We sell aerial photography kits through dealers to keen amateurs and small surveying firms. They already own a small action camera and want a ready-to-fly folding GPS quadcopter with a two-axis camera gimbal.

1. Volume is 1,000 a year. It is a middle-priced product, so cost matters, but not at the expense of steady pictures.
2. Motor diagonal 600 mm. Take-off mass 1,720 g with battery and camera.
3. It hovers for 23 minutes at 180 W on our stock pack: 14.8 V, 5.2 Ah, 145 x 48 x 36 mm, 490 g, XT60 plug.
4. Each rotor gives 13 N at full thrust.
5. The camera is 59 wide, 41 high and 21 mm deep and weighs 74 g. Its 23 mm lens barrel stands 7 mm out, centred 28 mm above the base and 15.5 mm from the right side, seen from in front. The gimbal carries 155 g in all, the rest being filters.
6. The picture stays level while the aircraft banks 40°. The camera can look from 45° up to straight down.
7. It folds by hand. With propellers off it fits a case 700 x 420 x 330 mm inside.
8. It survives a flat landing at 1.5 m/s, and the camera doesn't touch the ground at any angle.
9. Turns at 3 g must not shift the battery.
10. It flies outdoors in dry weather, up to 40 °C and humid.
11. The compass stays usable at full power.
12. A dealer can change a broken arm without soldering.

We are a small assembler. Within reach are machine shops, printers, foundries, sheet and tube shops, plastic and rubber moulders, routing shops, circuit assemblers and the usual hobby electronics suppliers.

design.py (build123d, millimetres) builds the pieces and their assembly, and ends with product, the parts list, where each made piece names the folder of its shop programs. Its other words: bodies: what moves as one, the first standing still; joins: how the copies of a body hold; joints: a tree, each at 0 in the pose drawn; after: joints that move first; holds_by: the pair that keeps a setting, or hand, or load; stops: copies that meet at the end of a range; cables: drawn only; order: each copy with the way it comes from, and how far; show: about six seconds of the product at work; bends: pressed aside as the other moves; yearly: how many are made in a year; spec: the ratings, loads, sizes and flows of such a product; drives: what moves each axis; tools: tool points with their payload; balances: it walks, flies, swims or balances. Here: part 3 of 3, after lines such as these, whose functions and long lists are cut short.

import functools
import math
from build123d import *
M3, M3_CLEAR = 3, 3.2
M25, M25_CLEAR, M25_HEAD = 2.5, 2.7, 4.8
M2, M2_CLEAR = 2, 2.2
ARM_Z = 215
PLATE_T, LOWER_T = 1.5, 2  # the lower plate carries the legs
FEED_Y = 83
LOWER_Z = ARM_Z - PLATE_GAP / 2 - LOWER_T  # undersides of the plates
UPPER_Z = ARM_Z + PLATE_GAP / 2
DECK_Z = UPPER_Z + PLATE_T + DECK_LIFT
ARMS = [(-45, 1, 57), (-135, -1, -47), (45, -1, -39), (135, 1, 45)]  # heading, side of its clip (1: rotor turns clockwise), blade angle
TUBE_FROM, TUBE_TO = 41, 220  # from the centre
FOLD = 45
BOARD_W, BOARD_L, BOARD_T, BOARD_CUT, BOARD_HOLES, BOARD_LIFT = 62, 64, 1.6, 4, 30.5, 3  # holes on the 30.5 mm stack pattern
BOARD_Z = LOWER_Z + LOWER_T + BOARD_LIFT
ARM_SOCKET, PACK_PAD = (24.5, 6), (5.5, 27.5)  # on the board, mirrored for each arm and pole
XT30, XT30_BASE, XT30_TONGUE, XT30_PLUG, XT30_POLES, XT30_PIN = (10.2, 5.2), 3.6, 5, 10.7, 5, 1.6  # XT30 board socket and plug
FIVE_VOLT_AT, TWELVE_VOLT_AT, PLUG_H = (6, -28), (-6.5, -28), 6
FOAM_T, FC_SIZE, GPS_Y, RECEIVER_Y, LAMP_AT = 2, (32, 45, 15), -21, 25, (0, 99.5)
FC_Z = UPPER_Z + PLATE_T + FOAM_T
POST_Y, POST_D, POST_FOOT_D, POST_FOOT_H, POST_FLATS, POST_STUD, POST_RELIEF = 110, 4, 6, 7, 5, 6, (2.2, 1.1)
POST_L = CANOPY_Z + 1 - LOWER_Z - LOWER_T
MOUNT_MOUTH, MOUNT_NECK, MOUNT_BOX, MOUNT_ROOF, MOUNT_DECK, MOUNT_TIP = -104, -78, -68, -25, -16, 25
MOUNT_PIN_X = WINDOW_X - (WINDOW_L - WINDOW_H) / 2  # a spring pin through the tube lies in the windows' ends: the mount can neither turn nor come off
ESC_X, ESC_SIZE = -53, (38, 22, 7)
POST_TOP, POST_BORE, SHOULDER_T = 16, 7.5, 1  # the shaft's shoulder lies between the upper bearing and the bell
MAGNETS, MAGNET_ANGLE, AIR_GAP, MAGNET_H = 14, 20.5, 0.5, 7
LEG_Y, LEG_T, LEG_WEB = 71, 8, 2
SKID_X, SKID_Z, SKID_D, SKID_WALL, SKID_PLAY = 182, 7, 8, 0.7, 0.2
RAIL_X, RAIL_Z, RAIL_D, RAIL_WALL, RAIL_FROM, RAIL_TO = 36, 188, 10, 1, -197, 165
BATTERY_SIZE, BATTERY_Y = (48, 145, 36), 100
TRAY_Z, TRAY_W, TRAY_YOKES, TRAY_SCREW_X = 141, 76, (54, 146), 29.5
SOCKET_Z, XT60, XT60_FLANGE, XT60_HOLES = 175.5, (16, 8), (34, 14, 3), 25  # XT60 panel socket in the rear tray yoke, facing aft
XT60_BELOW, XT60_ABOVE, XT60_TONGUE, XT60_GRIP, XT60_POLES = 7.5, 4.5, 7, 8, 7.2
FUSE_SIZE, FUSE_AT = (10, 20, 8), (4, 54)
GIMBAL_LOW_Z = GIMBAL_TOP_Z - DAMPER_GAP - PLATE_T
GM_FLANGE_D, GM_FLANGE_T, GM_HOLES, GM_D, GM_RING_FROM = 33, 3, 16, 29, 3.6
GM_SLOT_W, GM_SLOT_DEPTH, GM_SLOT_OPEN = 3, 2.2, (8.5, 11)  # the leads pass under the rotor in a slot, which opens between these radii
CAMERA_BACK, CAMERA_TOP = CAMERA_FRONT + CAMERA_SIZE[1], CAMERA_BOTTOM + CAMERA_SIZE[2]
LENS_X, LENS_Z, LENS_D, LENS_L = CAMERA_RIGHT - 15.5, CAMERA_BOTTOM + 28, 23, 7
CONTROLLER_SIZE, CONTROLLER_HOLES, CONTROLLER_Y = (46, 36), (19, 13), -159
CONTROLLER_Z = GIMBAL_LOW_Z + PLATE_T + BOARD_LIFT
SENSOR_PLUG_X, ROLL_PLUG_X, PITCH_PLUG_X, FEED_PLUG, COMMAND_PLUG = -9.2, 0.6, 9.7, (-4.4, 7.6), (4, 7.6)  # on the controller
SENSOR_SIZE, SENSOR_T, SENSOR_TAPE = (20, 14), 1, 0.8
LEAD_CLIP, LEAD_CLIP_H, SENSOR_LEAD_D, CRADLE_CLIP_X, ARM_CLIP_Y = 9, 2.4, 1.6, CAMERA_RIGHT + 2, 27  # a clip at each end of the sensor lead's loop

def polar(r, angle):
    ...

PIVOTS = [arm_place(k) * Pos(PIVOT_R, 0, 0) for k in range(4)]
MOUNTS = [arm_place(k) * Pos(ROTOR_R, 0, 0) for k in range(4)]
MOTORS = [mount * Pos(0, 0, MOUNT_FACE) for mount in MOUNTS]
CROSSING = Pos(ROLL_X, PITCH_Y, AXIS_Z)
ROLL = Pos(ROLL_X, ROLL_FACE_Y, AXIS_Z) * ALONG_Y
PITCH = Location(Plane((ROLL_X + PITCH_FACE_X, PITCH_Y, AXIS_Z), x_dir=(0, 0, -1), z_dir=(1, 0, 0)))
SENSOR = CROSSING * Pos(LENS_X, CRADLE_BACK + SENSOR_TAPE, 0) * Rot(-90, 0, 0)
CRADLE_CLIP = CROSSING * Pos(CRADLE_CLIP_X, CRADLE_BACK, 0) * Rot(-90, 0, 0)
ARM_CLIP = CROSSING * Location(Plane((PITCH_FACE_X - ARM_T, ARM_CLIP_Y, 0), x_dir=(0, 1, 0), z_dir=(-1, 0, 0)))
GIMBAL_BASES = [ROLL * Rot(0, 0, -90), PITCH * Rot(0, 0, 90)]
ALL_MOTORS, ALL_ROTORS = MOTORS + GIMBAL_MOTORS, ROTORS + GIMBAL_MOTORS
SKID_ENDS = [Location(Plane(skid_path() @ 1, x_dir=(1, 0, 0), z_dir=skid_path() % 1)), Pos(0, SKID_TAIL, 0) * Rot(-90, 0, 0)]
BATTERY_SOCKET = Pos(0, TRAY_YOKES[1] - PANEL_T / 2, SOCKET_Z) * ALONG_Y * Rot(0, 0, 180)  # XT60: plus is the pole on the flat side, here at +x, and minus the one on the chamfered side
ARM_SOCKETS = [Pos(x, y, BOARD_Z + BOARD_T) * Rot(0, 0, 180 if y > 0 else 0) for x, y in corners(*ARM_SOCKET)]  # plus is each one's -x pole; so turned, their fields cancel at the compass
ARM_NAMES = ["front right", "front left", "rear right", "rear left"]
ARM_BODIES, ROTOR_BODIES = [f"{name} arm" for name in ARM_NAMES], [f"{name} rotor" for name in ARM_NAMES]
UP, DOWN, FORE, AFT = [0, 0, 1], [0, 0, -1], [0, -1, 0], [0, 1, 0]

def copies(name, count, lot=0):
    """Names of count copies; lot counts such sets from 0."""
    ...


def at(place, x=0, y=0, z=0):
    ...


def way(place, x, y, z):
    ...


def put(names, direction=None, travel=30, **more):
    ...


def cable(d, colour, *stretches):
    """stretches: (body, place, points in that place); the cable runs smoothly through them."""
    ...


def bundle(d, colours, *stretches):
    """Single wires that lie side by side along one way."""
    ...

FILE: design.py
def thread(d, start, end, male=False):
    return {"male": male, "d": d, "pitch": {M2: 0.4, M25: 0.45, M3: 0.5}[d], "from": start, "to": end}


def made(folder, material, finish, **more):
    return {"folder": folder, "material": material, "finish": finish, **more}


def bought(name, material, finish, grams, **more):
    return {"bought": name, "material": material, "finish": finish, "grams": grams, **more}


def motor_names(m):
    """Motors 0 to 3 drive the rotors, 4 is roll and 5 pitch."""
    kinds = ("Motor base", "Motor stator", "Motor winding", "Rotor bell") if m < 4 else ("Gimbal motor base", "Gimbal stator", "Gimbal winding", "Gimbal motor cap")
    names = dict(zip(("base", "stator", "winding", "bell"), (f"{kind}-{m % 4 + 1}" for kind in kinds)), ring=[*copies("Rotor flux ring", 4), "Roll flux ring-1", "Pitch flux ring-1"][m])
    return {**names, "magnets": copies("Rotor magnet", MAGNETS, m) if m < 4 else [f"Gimbal rotor magnet-{m - 3}"], "shaft": f"Motor shaft-{m + 1}" if m < 5 else "Pitch shaft-1", "grub": f"Grub screw, thread lock-{m + 1}",
            "outer": copies("Bearing outer ring", 2, m), "inner": copies("Bearing inner ring", 2, m), "shim": f"Shim-{m + 1}", "circlip": f"Circlip-{m + 1}"}


def motor_fixed(m):
    n = motor_names(m)
    return [n["base"], n["stator"], n["winding"], *n["outer"]]


def motor_turning(m):
    n = motor_names(m)
    return [n["ring"], n["bell"], *n["magnets"], n["shaft"], n["grub"], *n["inner"], n["shim"], n["circlip"]]


def motor_joins(m):
    n = motor_names(m)
    return [[n["stator"], n["base"], "glue"], [n["ring"], n["bell"], "glue"], [n["shaft"], n["bell"], "press"], *[[magnet, n["ring"], "glue"] for magnet in n["magnets"]],
            *[[ring, n["base"], "press"] for ring in n["outer"]],
            *[[ring, n["shaft"], "press"] for ring in n["inner"]]]  # line to line and pushed on by hand; the balls, which aren't drawn, hold these rings


def motor_steps(m):
    """The shaft enters the upper bearing while the base is open below, so a sleeve backs that inner ring.
    The lower bearing follows under a punch that bears on both its rings, with the flange and the shaft's end backed."""
    n, place = motor_names(m), ALL_ROTORS[m]
    up, down = way(place, 0, 0, 1), way(place, 0, 0, -1)
    bell = [put(n["ring"]), put(n["bell"], up, 10), put(n["shaft"], down, 12), put(n["grub"], way(place, 0, -1, 0), 25), put(n["magnets"], down, 15)]
    return {"group": f"motor {m + 1}", "steps": [
        put(n["base"]), put([n["outer"][1], n["inner"][1]], up, 10), put([n["stator"], n["winding"]], up, 20), {"group": f"bell {m + 1}", "steps": bell}, put(f"@bell {m + 1}", up, 45),
        put([n["outer"][0], n["inner"][0]], down, 30), put(n["shim"], down, 25), put(n["circlip"], down, 25)]}


MOUNT_NAMES = copies("Front motor mount", 2) + copies("Rear motor mount", 2)
PROPELLERS = ["Clockwise propeller-1", "Anticlockwise propeller-1", "Anticlockwise propeller-2", "Clockwise propeller-2"]


def arm_parts(k):
    return [f"Arm tube-{k + 1}", *copies("Root clamp", 2, k), *copies("Root screw", 2, k), MOUNT_NAMES[k], f"Mount pin-{k + 1}", *copies("Mount screw", 2, k),
            f"Speed controller-{k + 1}", f"Controller tie-{k + 1}", *copies("Motor washer", 4, k), *copies("Motor screw, thread lock", 4, k)]


def arm_steps(k):
    """The controller's leads are drawn through the finished tube, past pin and sleeve, and then get their plug."""
    place, halves, screws = MOUNTS[k], copies("Root clamp", 2, k), copies("Root screw", 2, k)
    return {"group": ARM_BODIES[k], "steps": [
        put(MOUNT_NAMES[k]), put(f"Arm tube-{k + 1}", way(place, -1, 0, 0)), put(f"Mount pin-{k + 1}", way(place, 0, 1, 0)), put(copies("Mount screw", 2, k), way(place, 0, -1, 0)),
        put(halves[0], UP), put(halves[1], DOWN), put(screws[0], UP), put(screws[1], DOWN),
        put(f"Speed controller-{k + 1}", DOWN), put(f"Controller tie-{k + 1}", in_place="tied"), motor_steps(k), put(f"@motor {k + 1}", UP),
        put(copies("Motor washer", 4, k), DOWN), put(copies("Motor screw, thread lock", 4, k), DOWN)]}


def swung_in(k):
    """The arm is lowered on its pillar three quarters folded, and swung into its clip."""
    return put(f"@{ARM_BODIES[k]}", UP, turn={"at": at(PIVOTS[k]), "axis": [0, 0, -ARMS[k][1]], "angle": FOLD * 3 / 4})


def bush_steps(first, count):
    return put(copies("Rail bush", 12)[first:first + count], FORE, 14)


# Supply rails
#   Pack, 14.8 V (16.8 full), 156 A at 30C: XT60 at the tail, an 80 A fuse and 12 AWG to the distribution board, 50 A at full thrust, which the flight controller allows in bursts. Pulling the plug cuts every drive.
#     The pack has no protection board: the flight controller lands at low voltage, the speed controllers cut off below that, and it is charged off the aircraft.
#     Its balance lead isn't drawn
#     Four XT30 plugs and 18 AWG pairs through the arm tubes to the 20 A speed controllers (12.5 A each), three phase leads from each to its stator.
#     The leads lie in two loose turns in each tube, whose 17 mm of spare length cover the 9 that folding takes. Both converters limit their current.
#   5 V, 1 A, from the board's first converter: flight controller, with the pack's voltage and current on the lead's third and fourth wires.
#     From the flight controller: a signal lead to each speed controller, and one lead each to GPS, receiver and status lamp.
#   12 V, 1.2 A, from the second converter: gimbal controller, whose angle commands come from the receiver. It draws 0.5 A with both motors at their rated torque.
#     From its two bridges: three-wire leads to the roll and pitch stators. From its 3.3 V regulator and I2C bus: a four-wire lead to the sensor on the cradle.
#     Free loops, whose lengths outlast the stops: the sensor's over the pitch joint, from clip to clip, 63 mm for 55; over the roll joint, from the plate's window, 97 for 88, and the pitch motor's 120 for 105.
#   The camera runs on its own battery.
HERE, BOARD_TOP = Pos(), BOARD_Z + BOARD_T
LOOP_X, LOOP_Y, LOOP_Z, LOOP_R, LEAD_PITCH = -15, -2, -7.2, 6.2, 2.2  # the spare length of the motor leads lies flat under the mount


def arm_cables(k):
    arm, (heading, side, _) = ARM_BODIES[k], ARMS[k]
    sx, sy = (math.copysign(1, v) for v in polar(1, heading))
    esc_in, esc_out, plug_top = ESC_X - ESC_SIZE[0] / 2, ESC_X + ESC_SIZE[0] / 2, BOARD_TOP + XT30_BASE + XT30_PLUG
    coil = lambda y, z: [(16 + 9.5 * n, *polar(math.hypot(y, z), math.degrees(math.atan2(z, y)) + 60 * n)) for n in range(13)]
    through = lambda y, z, dodge: [(arm, PIVOTS[k], [(-12, y, z), (0, y, z), *coil(y, z)]), (arm, MOUNTS[k], [(MOUNT_PIN_X, y * 0.65, dodge), (MOUNT_NECK - 9, y * 0.6, dodge * 0.8), (esc_in - 5, y * 0.55, z), (esc_in, y * 0.55, z)])]

    def power(colour, pole):
        """From its pole of the plug, in an arch through the upper plate's window, to its side of the pivot."""
        x = at(ARM_SOCKETS[k], pole * XT30_POLES / 2)[0]
        outer = abs(x) > ARM_SOCKET[0]
        last = (29.3, 21.6, ARM_Z + 1.2) if outer else (22.8, 24, ARM_Z + 0.6)
        arch = [(abs(x) + a / 180, ARM_SOCKET[1] + 6.6 + y, plug_top + 3 + z) for a in range(0, 181, 45) for y, z in [polar(6.6, 180 - a)]]
        return cable(2.2, colour, ("frame", HERE, [(sx * px, sy * py, z) for px, py, z in [(abs(x), ARM_SOCKET[1], plug_top), *arch, (abs(x) + 1, 19.3, ARM_Z + 6.5), last]]), *through(side * (5.15 if outer else -5.15), -0.8, -3.6))

    signal = [(sx * 8, sy * (FC_SIZE[1] / 2 - 4), FC_Z + 7.5), (sx * 8, sy * 27, FC_Z + 6.5), (sx * 9, sy * 32, UPPER_Z + 2), (sx * 13, sy * 30, ARM_Z + 5), (sx * 20, sy * 29, ARM_Z + 3)]
    turn = lambda r: [(LOOP_X + x, LOOP_Y + y, LOOP_Z) for x, y in (polar(r, a) for a in range(-90, 91, 45))]
    climb = lambda y: [(LOOP_X + x, y - 1.2 * n, z) for n, (x, z) in enumerate(polar(-LOOP_Z, a) for a in range(225, 89, -45))]
    loop = lambda r: [(esc_out, LOOP_Y + 3.6 - r, -1.2), (-26, LOOP_Y + 1.6 - r, -4.2), *turn(r), *climb(LOOP_Y + r - 0.4)]
    return [power("red", -1), power("black", 1), cable(1.4, "white", ("frame", HERE, signal), *through(-side * 4.7, 2.4, 3.6)),
            *[cable(2, "black", (arm, MOUNTS[k], loop(LOOP_R + n * LEAD_PITCH))) for n in range(3)]]


def pack_cables(side, colour):
    """From the pack to its plug, and from the socket to the board: plus through the fuse."""
    x, rear, r = side * XT60_POLES / 2, BATTERY_Y + BATTERY_SIZE[1] / 2, 12
    pad, z, (near, far) = (side * PACK_PAD[0], PACK_PAD[1]), UPPER_Z - FUSE_SIZE[2] / 2 - 0.5, (FUSE_AT[1] + end * FUSE_SIZE[1] / 2 for end in (1, -1))
    lane, grip, cups, bight = side * FUSE_AT[0] + min(side, 0), at(BATTERY_SOCKET, z=-XT60_BELOW - XT60_GRIP)[1], at(BATTERY_SOCKET, z=XT60_ABOVE)[1], (SOCKET_Z - TRAY_Z + 12) / 2
    arch = lambda x0, x1, y, sense: [(x0 + (x1 - x0) * a / 90, y + sense * r * (1 - math.cos(math.radians(a))), z - r + r * math.sin(math.radians(a))) for a in (0, 8, 30, 60, 90)]
    run = [(x, cups, SOCKET_Z), (x, FEED_Y + 35, SOCKET_Z), *[(x, FEED_Y + 20 + dy, SOCKET_Z + 20 + dz) for dy, dz in (polar(20, a) for a in (270, 240, 210, 180))]]
    rise, fall = run + arch(x, lane, FEED_Y, -1) + [(lane, near, z)], [(lane, far, z)] + arch(pad[0], lane, pad[1], 1)[::-1]
    lead = [*[(x, rear + dy, SOCKET_Z - bight + dz) for dy, dz in (polar(bight, a) for a in (-90, -82, -60, -30, 0, 30, 60, 90))], (x, grip, SOCKET_Z)]
    return [cable(4, colour, ("frame", HERE, points)) for points in ([lead, rise, fall] if side > 0 else [lead, rise + fall])]


PORT_Y, PORT_Z = CONTROLLER_Y + CONTROLLER_SIZE[1] / 2 - 1, CONTROLLER_Z + BOARD_T + 2
FC_PORT, DECK_TOP = FC_SIZE[1] / 2 - 4, DECK_Z + PLATE_T


def gimbal_feed(x, plug):
    """From under the frame to an upright socket on the gimbal's controller."""
    y = CONTROLLER_Y + plug[1]
    return [(x, -100, 197), ((x + plug[0]) / 2, -114, 187), (plug[0], y + 12, 181), (plug[0], y + 2, 175), (plug[0], y, PORT_Z + 1.6)]


def gimbal_drop(x):
    """From a socket on the controller's rear edge down through the lower plate."""
    return [(x, PORT_Y, PORT_Z), (x, -137.5, PORT_Z - 0.3), (x, -131.5, PORT_Z - 4), (x, -130, GIMBAL_LOW_Z - 4)]


def motor_entry(base):
    """Along the slot in a gimbal motor's base, and up to the winding."""
    r, z, turn = GM_SLOT_OPEN[0], GM_SLOT_DEPTH / 2, 3.5
    return base, [(0, GM_FLANGE_D / 2 + 2.5, z), (0, GM_FLANGE_D / 2, z), *[(0, r + turn + y, z + turn + dz) for y, dz in (polar(turn, a) for a in (270, 225, 188, 180))]]


def clipped_in(place):
    return place, [(x, 0, LEAD_CLIP_H) for x in (4, 2.3, -2.3, -4)]

CABLES = [
    *pack_cables(1, "red"), *pack_cables(-1, "black"), *[c for k in range(4) for c in arm_cables(k)],
    cable(2, "red", ("frame", HERE, [(*FIVE_VOLT_AT, BOARD_TOP + PLUG_H), (5, -29, BOARD_TOP + 11), (2.5, -33, UPPER_Z + 2), (2.5, -28, FC_Z + 7), (2.5, -FC_PORT, FC_Z + 7.5)])),
    cable(2, "red", ("frame", HERE, [(*TWELVE_VOLT_AT, BOARD_TOP + PLUG_H), (-7, -31, BOARD_TOP + 11), (-8, -48, ARM_Z + 5), (-8, -68, ARM_Z), (-6, -81, LOWER_Z + 5), (-5, -87, LOWER_Z - 1), *gimbal_feed(-5, FEED_PLUG)])),
    cable(1.4, "black", ("frame", HERE, [(13, RECEIVER_Y - 4, DECK_TOP + 5.5), (23, RECEIVER_Y - 5, DECK_TOP + 4), (26, 10, DECK_Z - 6), (22, -14, DECK_Z - 14), (15, -30, UPPER_Z + 16), (13, -33, UPPER_Z + 5),
                                         (12, -35, UPPER_Z - 2), (9, -50, ARM_Z), (5, -74, ARM_Z - 4), (4, -85, LOWER_Z), *gimbal_feed(5, COMMAND_PLUG)])),
    cable(2, "black", ("frame", HERE, [(13, RECEIVER_Y + 3, DECK_TOP + 5.5), (24, RECEIVER_Y + 3, DECK_TOP + 4), (27, 30, DECK_Z - 8), (14, 35, DECK_Z - 17), (2, 35, FC_Z + 15), (-2.5, 28, FC_Z + 8.5), (-2.5, FC_PORT, FC_Z + 8)])),
    cable(2.4, "black", ("frame", HERE, [(0, GPS_Y - 23, DECK_TOP + 4), *[(0, -49 - y, DECK_Z - 3.5 + z) for y, z in (polar(9, a) for a in (90, 45, 0))], (-1, -53, DECK_Z - 17), (-2.5, -40, FC_Z + 11),
                                         (-2.5, -28, FC_Z + 8), (-2.5, -FC_PORT, FC_Z + 7.5)])),
    *bundle(1.2, ["red", "black"], ("frame", HERE, [(LAMP_AT[0] + 8, LAMP_AT[1], LOWER_Z + 5), (15, 95, LOWER_Z + 7), (16, 80, ARM_Z - 1), (13, 62, ARM_Z), (13, 46, ARM_Z + 1), (11, 37, ARM_Z + 6), (5, 33, UPPER_Z + 1), (4, 28, FC_Z + 4), (4, FC_PORT, FC_Z + 5)])),
    *bundle(0.9, ["black"] * 3, ("frame", HERE, [*gimbal_drop(ROLL_PLUG_X), (3, -125, 143), (11, -116, 134), (13, -113, 122), (18, -112, 111), (25.5, -112.5, 101), (26.5, -113.7, 93.6)]), ("frame", *motor_entry(GIMBAL_BASES[0]))),
    *bundle(0.9, ["black"] * 3, ("frame", HERE, [*gimbal_drop(PITCH_PLUG_X), (12, -126, 142), (24, -118, 138), (40, -123, 138), (47, -142, 137), (46, -162, 132), (37, -174, 123), (31, -177.6, 116)]),
            ("roll arm", *motor_entry(GIMBAL_BASES[1]))),
    cable(SENSOR_LEAD_D, "black", ("frame", HERE, [*gimbal_drop(SENSOR_PLUG_X), (-7.5, -130, 140), (1, -125, 132), (14, -119, 128), (23, -117, 119), (26, -123, 111)]),
          ("roll arm", CROSSING, [(22, 46, 17), (20.5, 38.5, 12), (20.1, 36, 3.2)]), ("roll arm", *clipped_in(ARM_CLIP)),
          ("roll arm", CROSSING, [(20.1, 18.8, 2.4), (20.5, 17, 9), (21.5, 17, 18), (18, 17, 25), (12, 17, 23.5)]), ("cradle", CROSSING, [(11, 16.5, 13), (12, 15.5, 5.5), (10, 15, 1.4)]),
          ("cradle", *clipped_in(CRADLE_CLIP)), ("cradle", SENSOR, [(SENSOR_SIZE[0] / 2 - 1.5, 0, SENSOR_T + 0.8)])),
]

NYLON, LAMINATE, ALUMINIUM = "PA6-GF30", "phenolic laminate", "aluminium 6061-T6"
MOUNT_NYLON = "nylon PA MXD6-GF50"  # stays stiff in damp heat, against the rotor's whirl
BLACK, CARBON, ANODISED = "#202022 plastic", "#28282a plastic", "black anodised"
SHEET, SHAFT_STEEL = "aluminium 5052-H32", "stainless steel 420"
BUTTON = {"bought": "ISO7380 M3x8", "finish": "blackened steel"}
MOTOR_STATOR = "wound stator 3506, 12 teeth, 530 KV, 185 W, for a sensorless brushless outrunner motor"
GIMBAL_STATOR = "wound stator 2208, 12 teeth, 18 ohm, 12 V, for a brushless gimbal motor"
CAMERA = "action camera HERO3+, 59 x 41 x 21, with its own battery and memory card"
STOWED = {rotor: side * (blade - heading) % 180 for rotor, (heading, side, blade) in zip(ROTOR_BODIES, ARMS)}  # blades along the arms

product = {
    "name": "Folding 600 mm GPS quadcopter drone with two-axis camera gimbal",
    "yearly": 1000,
    "balances": True,
    "pieces": {
        "Lower plate": made("lower_plate", LAMINATE, CARBON),
        "Upper plate": made("upper_plate", LAMINATE, CARBON),
        "Deck": made("deck", LAMINATE, CARBON),
        "Battery tray": made("battery_tray", LAMINATE, CARBON),
        "Gimbal top plate": made("gimbal_top_plate", LAMINATE, CARBON),
        "Gimbal lower plate": made("gimbal_lower_plate", SHEET, ANODISED),
        "Leg tie": made("leg_tie", LAMINATE, CARBON),
        "Canopy": made("canopy", "ASA", "#2c2c30 plastic"),
        "Canopy post": made("canopy_post", ALUMINIUM, "aluminium", threads=[thread(M3, [0, 0, POST_L + POST_RELIEF[1]], [0, 0, POST_L + POST_STUD], True)]),
        "Pillar": made("pillar", ALUMINIUM, ANODISED),
        "Deck pillar": made("deck_pillar", ALUMINIUM, ANODISED),
        "Root clamp": made("root_clamp", NYLON, BLACK),
        "Arm clip": made("arm_clip", NYLON, BLACK, flexible=True),
        "Fold stop": made("fold_stop", NYLON, BLACK, flexible=True),
        "Front motor mount": made("motor_mount", MOUNT_NYLON, "#d8202c plastic"),
        "Rear motor mount": made("motor_mount", MOUNT_NYLON, BLACK),
        "Leg": made("leg", NYLON, BLACK),
        "Skid": made("skid", ALUMINIUM, "#505052 anodised"),  # a carbon tube can't be bent
        "Skid cap": made("skid_cap", "rubber EPDM", "black rubber"),
        "Rail bush": made("rail_bush", "rubber EPDM", "black rubber"),
        "Tray yoke": made("tray_yoke", NYLON, BLACK),
        "Socket yoke": made("socket_yoke", NYLON, BLACK),
        "Gimbal yoke": made("gimbal_yoke", NYLON, BLACK),
        "Damper": made("damper", "silicone", "black rubber"),
        "Motor base": made("motor_base", ALUMINIUM, "aluminium"),
        "Rotor bell": made("bell", ALUMINIUM, "aluminium"),
        "Rotor flux ring": made("flux_ring", "mild steel S235", "black paint"),
        "Motor shaft": made("motor_shaft", SHAFT_STEEL, "steel"),
        "Propeller cap": made("propeller_cap", SHEET, "dark grey anodised"),
        "Gimbal motor base": made("gimbal_motor_base", ALUMINIUM, "dark grey anodised"),
        "Gimbal motor cap": made("gimbal_motor_cap", ALUMINIUM, ANODISED),
        "Roll flux ring": made("gimbal_flux_ring", "mild steel S235", "black paint"),
        "Pitch flux ring": made("gimbal_flux_ring", "mild steel S235", "#1c4f94 paint"),
        "Pitch shaft": made("pitch_shaft", SHAFT_STEEL, "steel"),
        "Hanger": made("hanger", ALUMINIUM, ANODISED),
        "Roll arm": made("roll_arm", SHEET, ANODISED),
        "Hub cover": made("hub_cover", ALUMINIUM, ANODISED),
        "Cradle": made("cradle", ALUMINIUM, ANODISED),
        "Lens ring": made("lens_ring", SHEET, "#6f9fdc anodised"),
        "Distribution board": made("distribution_board", "FR4", "black plastic"),
        "Gimbal controller": made("gimbal_controller", "FR4", "black plastic"),
        "Gimbal sensor": made("gimbal_sensor", "FR4", "blue plastic"),
        "Arm tube": bought(f"woven carbon fibre tube 16 x 14, cut to {TUBE_TO - TUBE_FROM} and cross-drilled", "carbon fibre", CARBON, 13),
        "Rail": bought(f"woven carbon fibre tube 10 x 8, cut to {RAIL_TO - RAIL_FROM}, chamfered and cross-drilled", "carbon fibre", CARBON, 16),
        "Clockwise propeller": bought("carbon propeller 13 x 5.5 in, CW", "carbon fibre", "#55514d plastic", 14),
        "Anticlockwise propeller": bought("carbon propeller 13 x 5.5 in, CCW", "carbon fibre", "#55514d plastic", 14),
        "Motor stator": bought(MOTOR_STATOR, "electrical steel", "dark grey steel", 19),
        "Motor winding": bought(MOTOR_STATOR, "copper", "copper", 12),
        "Gimbal stator": bought(GIMBAL_STATOR, "electrical steel", "dark grey steel", 10),
        "Gimbal winding": bought(GIMBAL_STATOR, "copper", "copper", 5),
        "Rotor magnet": bought("arc magnet NdFeB N45SH, 7 x 7 x 1.5", "neodymium", "nickel", 0.52),
        "Gimbal rotor magnet": bought("sintered ring magnet NdFeB N42, 14 poles, 26 x 23 x 8.8", "neodymium", "nickel", 7.5),
        "Bearing outer ring": {"bought": "BEARING 684"},
        "Bearing inner ring": {"bought": "BEARING 684"},
        "Shim": bought("shim ring 4 x 5.5 x 0.5, chosen from 0.3 to 0.7", "brass", "brass", 0.05),
        "Circlip": bought("shaft circlip DIN 471 4 x 0.4, groove 3.8 x 0.5", "spring steel", "blackened spring steel", 0.043, flexible=True),
        "Speed controller": bought("brushless speed controller 20 A, 2 to 4 cells, sensorless, sleeved", "circuit board", "black plastic", 12),
        "Flight controller": bought("flight controller 5 V 1.5 W with gyro, accelerometer, barometer, current limit and compass correction by current", "ABS", "#c83c28 plastic", 25),
        "GPS module": bought("GPS and compass module 5 V 0.3 W", "ABS", "light grey plastic", 20),
        "Receiver": bought("radio receiver 2.4 GHz, 8 channels, 5 V 0.3 W", "ABS", "black plastic", 9),
        "Status lamp": bought("status LED module 5 V 0.3 W", "PC", "white plastic", 3),
        "Sensor pad": bought("double-sided foam tape 0.8 mm", "foam", "grey foam", 0.05),
        "Battery pad": bought("self-adhesive non-slip rubber strip 1 mm", "rubber", "black rubber", 0.4),
        "Camera pad": bought("self-adhesive foam pad 2 mm", "foam", "black foam", 0.3),
        "Lead clip": bought("self-adhesive cable clip 9 x 9, nylon", "pa66", "black plastic", 0.15),
        **{name: bought("rubber grommet strip for sheet of 1.5 to 2 mm, cut to length", "rubber", "black rubber", grams)
           for name, grams in (("Signal grommet", 0.3), ("Plug grommet", 0.5), ("Feed grommet", 0.3), ("Gimbal grommet", 0.3))},
        "Canopy insert": {"bought": "INSERT M3x5"},
        "Roll stop": {"bought": "ISO2338 3x30", "finish": "blackened steel"},
        **{name: bought(f"slotted spring pin ISO 8752 {size}, heavy duty, {shear} kN", "spring steel", "blackened spring steel", grams, flexible=True)
           for name, size, shear, grams in (("Skid pin", "2 x 14", 2.82, 0.21), ("Rail pin", "2 x 14", 2.82, 0.21), ("Pitch stop", "2 x 12", 2.82, 0.18), ("Mount pin", "2.5 x 20", 4.38, 0.46))},
        "Motor washer": {"bought": "ISO7089 M3", "finish": "blackened steel"},
        "Foam pad": bought("double-sided foam tape 2 mm", "foam", "grey foam", 0.4),
        "Battery": bought("lithium polymer battery pack 4S 14.8 V 5.2 Ah 30C, 77 Wh", "lithium polymer", "#66707e plastic", 490),
        "Battery plug": bought("XT60 plug, female, 60 A", "PA6", "yellow plastic", 5),
        "Battery socket": bought("XT60 panel socket, male, 60 A, two holes 25 apart", "PA6", "yellow plastic", 5),
        "Arm socket": bought("XT30 board socket, female, upright, 15 A, 30 A peak", "PA6", "yellow plastic", 0.9),
        "Arm plug": bought("XT30 plug, male, 15 A, 30 A peak", "PA6", "yellow plastic", 1),
        "Main fuse": bought("in-line fuse 80 A 32 V, sleeved, with solder tabs", "PPS", "black plastic", 3),
        "Current shunt": bought("current shunt 0.2 milliohm, 3 W, 6.4 x 3.2", "copper", "copper", 0.1),
        "Battery strap": bought("hook-and-loop strap 20 x 250", "fabric", "black fabric", 3, flexible=True),
        "Safety cord": bought("flat braided polyester cord 10 x 0.5, 200 N, cut to 120 and tied in a loop", "fabric", "black fabric", 0.6, flexible=True),
        "Controller tie": bought("cable tie 2.5 x 100, nylon, 80 N", "pa66", "black plastic", 0.3, flexible=True),
        "Fuse tie": bought("cable tie 2.5 x 100, nylon, 80 N", "pa66", "black plastic", 0.3, flexible=True),
        "Board spacer": bought("round spacer M3 x 3, bore 3.2, outside 6, nylon", "pa66", "black plastic", 0.1),
        "Camera": bought(CAMERA, "PC", "#161618 plastic", 70),
        "Camera face": bought(CAMERA, "PC", "#c4c4c2 plastic", 4),
        **{name: BUTTON for name in ("Post screw, thread lock", "Lower plate screw, thread lock", "Upper plate screw, thread lock", "Deck screw, thread lock", "Motor screw, thread lock", "Leg screw", "Hanger screw, thread lock")},
        **{name: {"bought": "ISO7380 M3x10", "finish": "blackened steel"} for name in ("Tray screw", "Socket screw", "Tie screw")},
        "Yoke screw": {"bought": "ISO7380 M3x10"},
        "Board screw": {"bought": "ISO7380 M3x12"},
        "Propeller screw, thread lock": {"bought": "ISO4762 M3x8"},
        "Gimbal motor screw, thread lock": {"bought": "ISO4762 M2.5x8", "finish": "blackened steel"},
        "Roll arm screw, thread lock": {"bought": "ISO4762 M2.5x6", "finish": "blackened steel"},
        "Ring screw": {"bought": "ISO4762 M2x8"},
        "Grub screw, thread lock": {"bought": "ISO4026 M2.5x4", "finish": "blackened steel"},
        "Root screw": {"bought": "TAPPING 2.2x9.5", "finish": "blackened steel"},
        "Mount screw": {"bought": "TAPPING 2.2x13", "finish": "blackened steel"},
        **{name: {"bought": "ISO10511 M3"} for name in ("Tray nut", "Board nut", "Yoke nut", "Socket nut")},
    },
    "bodies": {
        "frame": ["Lower plate-1"],  # with the gimbal's lower plate and hanger, which float on the dampers
        **{ARM_BODIES[k]: arm_parts(k) + motor_fixed(k) for k in range(4)},
        **{ROTOR_BODIES[k]: [*motor_turning(k), PROPELLERS[k], f"Propeller cap-{k + 1}", *copies("Propeller screw, thread lock", 2, k)] for k in range(4)},
        "roll arm": [*motor_turning(4), "Roll arm-1", *copies("Roll arm screw, thread lock", 4), "Hub cover-1", "Pitch stop-1", *copies("Gimbal motor screw, thread lock", 4, 1), "Lead clip-1", *motor_fixed(5)],
        "cradle": [*motor_turning(5), "Cradle-1", "Grub screw, thread lock-7", "Sensor pad-1", "Gimbal sensor-1", "Lead clip-2", "Camera pad-1", "Camera-1", "Camera face-1", "Lens ring-1", *copies("Ring screw", 2)],
    },
    "joins": [
        *[join for m in range(6) for join in motor_joins(m)],
        *[[MOUNT_NAMES[k], f"Arm tube-{k + 1}", "clamp"] for k in range(4)],
        *[[half, f"Arm tube-{k + 1}", "clamp"] for k in range(4) for half in copies("Root clamp", 2, k)],
        *[[f"Controller tie-{k + 1}", held, "tie"] for k in range(4) for held in (MOUNT_NAMES[k], f"Speed controller-{k + 1}")],
        *[[f"Skid pin-{n + 1}", pinned, "press"] for n in range(4) for pinned in (f"Leg-{n + 1}", f"Skid-{n % 2 + 1}")],
        *[[f"Skid cap-{n + 1}", f"Skid-{n // 2 + 1}", "press"] for n in range(4)],
        *[[f"Rail bush-{n + 1}", f"Rail-{n % 2 + 1}", "press"] for n in range(12)],
        *[[strap, "Battery-1", "tie"] for strap in copies("Battery strap", 2)],  # drawn tight and closed by hook and loop
        *[[cord, "Gimbal top plate-1", "glue"] for cord in copies("Safety cord", 2)],  # flat on the plate; below it the loop stays slack
        *[[f"Mount pin-{k + 1}", f"Arm tube-{k + 1}", "press"] for k in range(4)],
        *[[f"Rail pin-{n + 1}", f"Rail-{n % 2 + 1}", "press"] for n in range(4)],
        *[[insert, "Canopy-1", "press"] for insert in copies("Canopy insert", 2)],  # pressed in hot
        ["Roll stop-1", "Hanger-1", "press"], ["Pitch stop-1", "Hub cover-1", "press"],
        *[[socket, "Distribution board-1", "solder"] for socket in copies("Arm socket", 4)],
        ["Current shunt-1", "Distribution board-1", "solder"],
        ["Fuse tie-1", "Main fuse-1", "tie"],
        # Plugs are held by their sprung contacts and pulled by hand
        ["Battery plug-1", "Battery socket-1", "press"], *[[f"Arm plug-{k + 1}", f"Arm socket-{k + 1}", "press"] for k in range(4)],
        # Stuck with double-sided tape; the tape under GPS, receiver and lamp isn't drawn
        ["Foam pad-1", "Upper plate-1", "glue"], ["Flight controller-1", "Foam pad-1", "glue"], ["GPS module-1", "Deck-1", "glue"], ["Receiver-1", "Deck-1", "glue"],
        ["Status lamp-1", "Lower plate-1", "glue"], ["Sensor pad-1", "Cradle-1", "glue"], ["Gimbal sensor-1", "Sensor pad-1", "glue"], ["Camera pad-1", "Cradle-1", "glue"],
        *[[pad, "Battery tray-1", "glue"] for pad in copies("Battery pad", 2)], ["Lead clip-1", "Roll arm-1", "glue"], ["Lead clip-2", "Cradle-1", "glue"],
    ],
    "joints": [
        *[{"name": f"{ARM_NAMES[k]} fold", "type": "hinge", "on": "frame", "moves": ARM_BODIES[k], "at": at(PIVOTS[k]), "axis": [0, 0, -ARMS[k][1]], "range": [0, FOLD], "after": STOWED,
           "holds_by": [f"Arm clip-{k + 1}", f"Arm tube-{k + 1}"]} for k in range(4)],  # the fold stop's jaws hold it folded
        *[{"name": ROTOR_BODIES[k], "type": "hinge", "on": ARM_BODIES[k], "moves": ROTOR_BODIES[k], "at": at(MOTORS[k], z=POST_TOP / 2), "axis": [0, 0, -ARMS[k][1]]} for k in range(4)],
        # The gimbal's ranges are its controller's; without power each axis ends on its stop pin, a little beyond them
        {"name": "gimbal roll", "type": "hinge", "on": "frame", "moves": "roll arm", "at": at(ROLL, z=POST_TOP / 2), "axis": FORE, "range": [-45, 45]},
        {"name": "gimbal pitch", "type": "hinge", "on": "roll arm", "moves": "cradle", "at": at(PITCH, z=POST_TOP / 2), "axis": [-1, 0, 0], "range": [-135, 90]},
    ],
    "stops": [stop for k in range(4) for stop in ({"joint": f"{ARM_NAMES[k]} fold", "at": 0, "between": [f"Arm tube-{k + 1}", f"Arm clip-{k + 1}"]},
                                                  {"joint": f"{ARM_NAMES[k]} fold", "at": FOLD, "between": [f"Arm tube-{k + 1}", f"Fold stop-{k + 1}"]})],
    "bends": [[f"{jaws}-{k + 1}", f"Arm tube-{k + 1}"] for jaws in ("Arm clip", "Fold stop") for k in range(4)],
    "drives": [  # rotors: torque at 8.9 and 12.2 A, speed without load; gimbal: 0.1 N m/A at 0.4 and 0.6 A, of the 0.67 that 12 V drives through 18 ohm
        *[{"joint": ROTOR_BODIES[k], "by": [f"Motor stator-{k + 1}", f"Rotor flux ring-{k + 1}"], "rated": 0.16, "peak": 0.22, "speed": 7840 * 6} for k in range(4)],
        {"joint": "gimbal roll", "by": ["Gimbal stator-1", "Gimbal rotor magnet-1"], "rated": 0.04, "peak": 0.06, "speed": 160},
        {"joint": "gimbal pitch", "by": ["Gimbal stator-2", "Gimbal rotor magnet-2"], "rated": 0.04, "peak": 0.06, "speed": 110},
    ],
    "tools": [{"on": "Cradle-1", "at": at(CROSSING, LENS_X, CAMERA_BACK, 0), "payload_kg": 0.081}],  # less the camera that is drawn
    "cables": CABLES,
    "order": [  # sockets, fuse and the pack's leads are soldered to the board on the bench; every other lead is plugged in as its unit is fitted
        put("Lower plate-1"), put(copies("Leg", 4), DOWN), put(copies("Leg screw", 8), UP), bush_steps(0, 4),
        put("Leg tie-1", FORE), put(copies("Tie screw", 2), FORE), put("Leg tie-2", AFT), put(copies("Tie screw", 2, 1), AFT),
        put(copies("Pillar", 16), UP), put(copies("Lower plate screw, thread lock", 16), DOWN, 9), put(copies("Arm clip", 4), UP), put(copies("Feed grommet", 2), UP, 6), put(copies("Board spacer", 4), UP),
        {"group": "distribution board", "steps": [put("Distribution board-1"), put("Current shunt-1", UP), put(copies("Arm socket", 4), UP)]},
        put("@distribution board", UP), put(copies("Board screw", 4), UP), put(copies("Board nut", 4), DOWN), put("Status lamp-1", UP),
        *[step for k in range(4) for step in (arm_steps(k), swung_in(k))], put(copies("Fold stop", 4), UP),
        {"group": "upper plate", "steps": [put("Upper plate-1"), put(copies("Signal grommet", 2) + copies("Plug grommet", 2), UP, 6),
                                           put(copies("Deck pillar", 4), UP), put(copies("Deck screw, thread lock", 4), DOWN), put("Foam pad-1", UP), put("Flight controller-1", UP),
                                           put("Deck-1", UP), put(copies("Deck screw, thread lock", 4, 1), UP), put(["GPS module-1", "Receiver-1"], UP)]},
        put("@upper plate", UP), put(copies("Upper plate screw, thread lock", 16), UP), put(copies("Arm plug", 4), UP, 20), put("Main fuse-1", AFT, 40), put("Fuse tie-1", in_place="tied"),
        {"group": "canopy", "steps": [put("Canopy-1"), put(copies("Canopy insert", 2), DOWN, 10), put(copies("Canopy post", 2), DOWN)]}, put("@canopy", UP, 80), put(copies("Post screw, thread lock", 2), DOWN),
        put(copies("Skid", 2), FORE, 300), put(["Skid pin-1", "Skid pin-3"], [1, 0, 0], 20), put(["Skid pin-2", "Skid pin-4"], [-1, 0, 0], 20),
        put(["Skid cap-1", "Skid cap-3"], way(SKID_ENDS[0], 0, 0, 1), 10), put(["Skid cap-2", "Skid cap-4"], AFT, 10),
        {"group": "tray", "steps": [put("Battery tray-1"), put(copies("Battery pad", 2), DOWN), put(["Tray yoke-1", "Socket yoke-1"], UP), put(copies("Tray screw", 4), DOWN), put(copies("Tray nut", 4), UP, 6), bush_steps(8, 4)]},
        put("@tray", DOWN, 80), put(copies("Rail", 2), FORE, RAIL_TO + LEG_Y + 20),
        put("Battery socket-1", FORE, 14), put(copies("Socket screw", 2), AFT), put(copies("Socket nut", 2), FORE, 10),
        {"group": "gimbal", "steps": [
            put("Hanger-1"), put("Roll stop-1", FORE, 10), motor_steps(4), put("@motor 5", FORE), put(copies("Gimbal motor screw, thread lock", 4), AFT),
            put("Roll arm-1", FORE), put(copies("Roll arm screw, thread lock", 4), FORE),
            motor_steps(5), put("@motor 6", [1, 0, 0]), {"group": "hub cover", "steps": [put("Hub cover-1"), put("Pitch stop-1", [-1, 0, 0], 15)]},
            put("@hub cover", [-1, 0, 0]), put(copies("Gimbal motor screw, thread lock", 4, 1), [-1, 0, 0]), put("Lead clip-1", [-1, 0, 0], 6),
            {"group": "cradle", "steps": [put("Cradle-1"), put("Sensor pad-1", AFT), put("Gimbal sensor-1", AFT), put("Lead clip-2", AFT), put("Camera pad-1", FORE)]}, put("@cradle", [-1, 0, 0]), put("Grub screw, thread lock-7", FORE),
            {"group": "gimbal lower plate", "steps": [put("Gimbal lower plate-1"), put("Gimbal grommet-1", UP, 6), put(copies("Board spacer", 4, 1), UP), put("Gimbal controller-1", UP),
                                                      put(copies("Board screw", 4, 1), DOWN), put(copies("Board nut", 4, 1), UP)]},
            put("@gimbal lower plate", UP), put(copies("Hanger screw, thread lock", 2), UP), put(copies("Damper", 4), UP),
            {"group": "gimbal top", "steps": [put("Gimbal top plate-1"), put(copies("Gimbal yoke", 2), UP), put(copies("Yoke screw", 6), UP), put(copies("Yoke nut", 6), DOWN), bush_steps(4, 4)]},
            put("@gimbal top", UP), put(copies("Safety cord", 2), in_place="threaded")]},
        put("@gimbal", FORE, 130), put(["Rail pin-1", "Rail pin-3"], [1, 0, 0], 20), put(["Rail pin-2", "Rail pin-4"], [-1, 0, 0], 20),
        put("Battery-1", DOWN), put(copies("Battery strap", 2), in_place="threaded"), put("Battery plug-1", AFT, 20),
        put(["Camera-1", "Camera face-1"], FORE), put("Lens ring-1", FORE), put(copies("Ring screw", 2), FORE),
        put(PROPELLERS, UP), put(copies("Propeller cap", 4), UP), put(copies("Propeller screw, thread lock", 8), UP),
    ],
    "show": [
        {"move": STOWED, "seconds": 0.4},
        {"move": {f"{name} fold": FOLD for name in ARM_NAMES}, "seconds": 0.9},
        {"move": {f"{name} fold": 0 for name in ARM_NAMES}, "seconds": 0.9},
        *[{"move": {**{rotor: 720 * (n + 1) for rotor in ROTOR_BODIES}, "gimbal pitch": pitch, "gimbal roll": roll}, "seconds": 0.9, "steady": True}
          for n, (pitch, roll) in enumerate(((-90, 0), (30, 0), (-30, 30), (-30, -30), (0, 0)))],
    ],
    "spec": {"grams": 1150 + 495 + 74, "volts": 14.8, "watts": 180, "run_hours": 0.38, "use": "outdoor",  # in hover; as drawn it is a sixth heavier and hovers for less
             "loads": [*[{"on": MOUNT_NAMES[k], "newtons": 13, "way": UP, "at": at(MOTORS[k])} for k in (0, 2)],  # full thrust, front and rear; the left side mirrors the right
                       {"on": "Leg-1", "newtons": 63, "way": UP, "at": [SKID_X, -LEG_Y, 0]},  # a quarter of a landing at 1.5 m/s, which gives 13 g
                       {"on": "Battery tray-1", "newtons": 15, "way": DOWN, "at": [0, BATTERY_Y, TRAY_Z]}]},  # the pack at 3 g
}
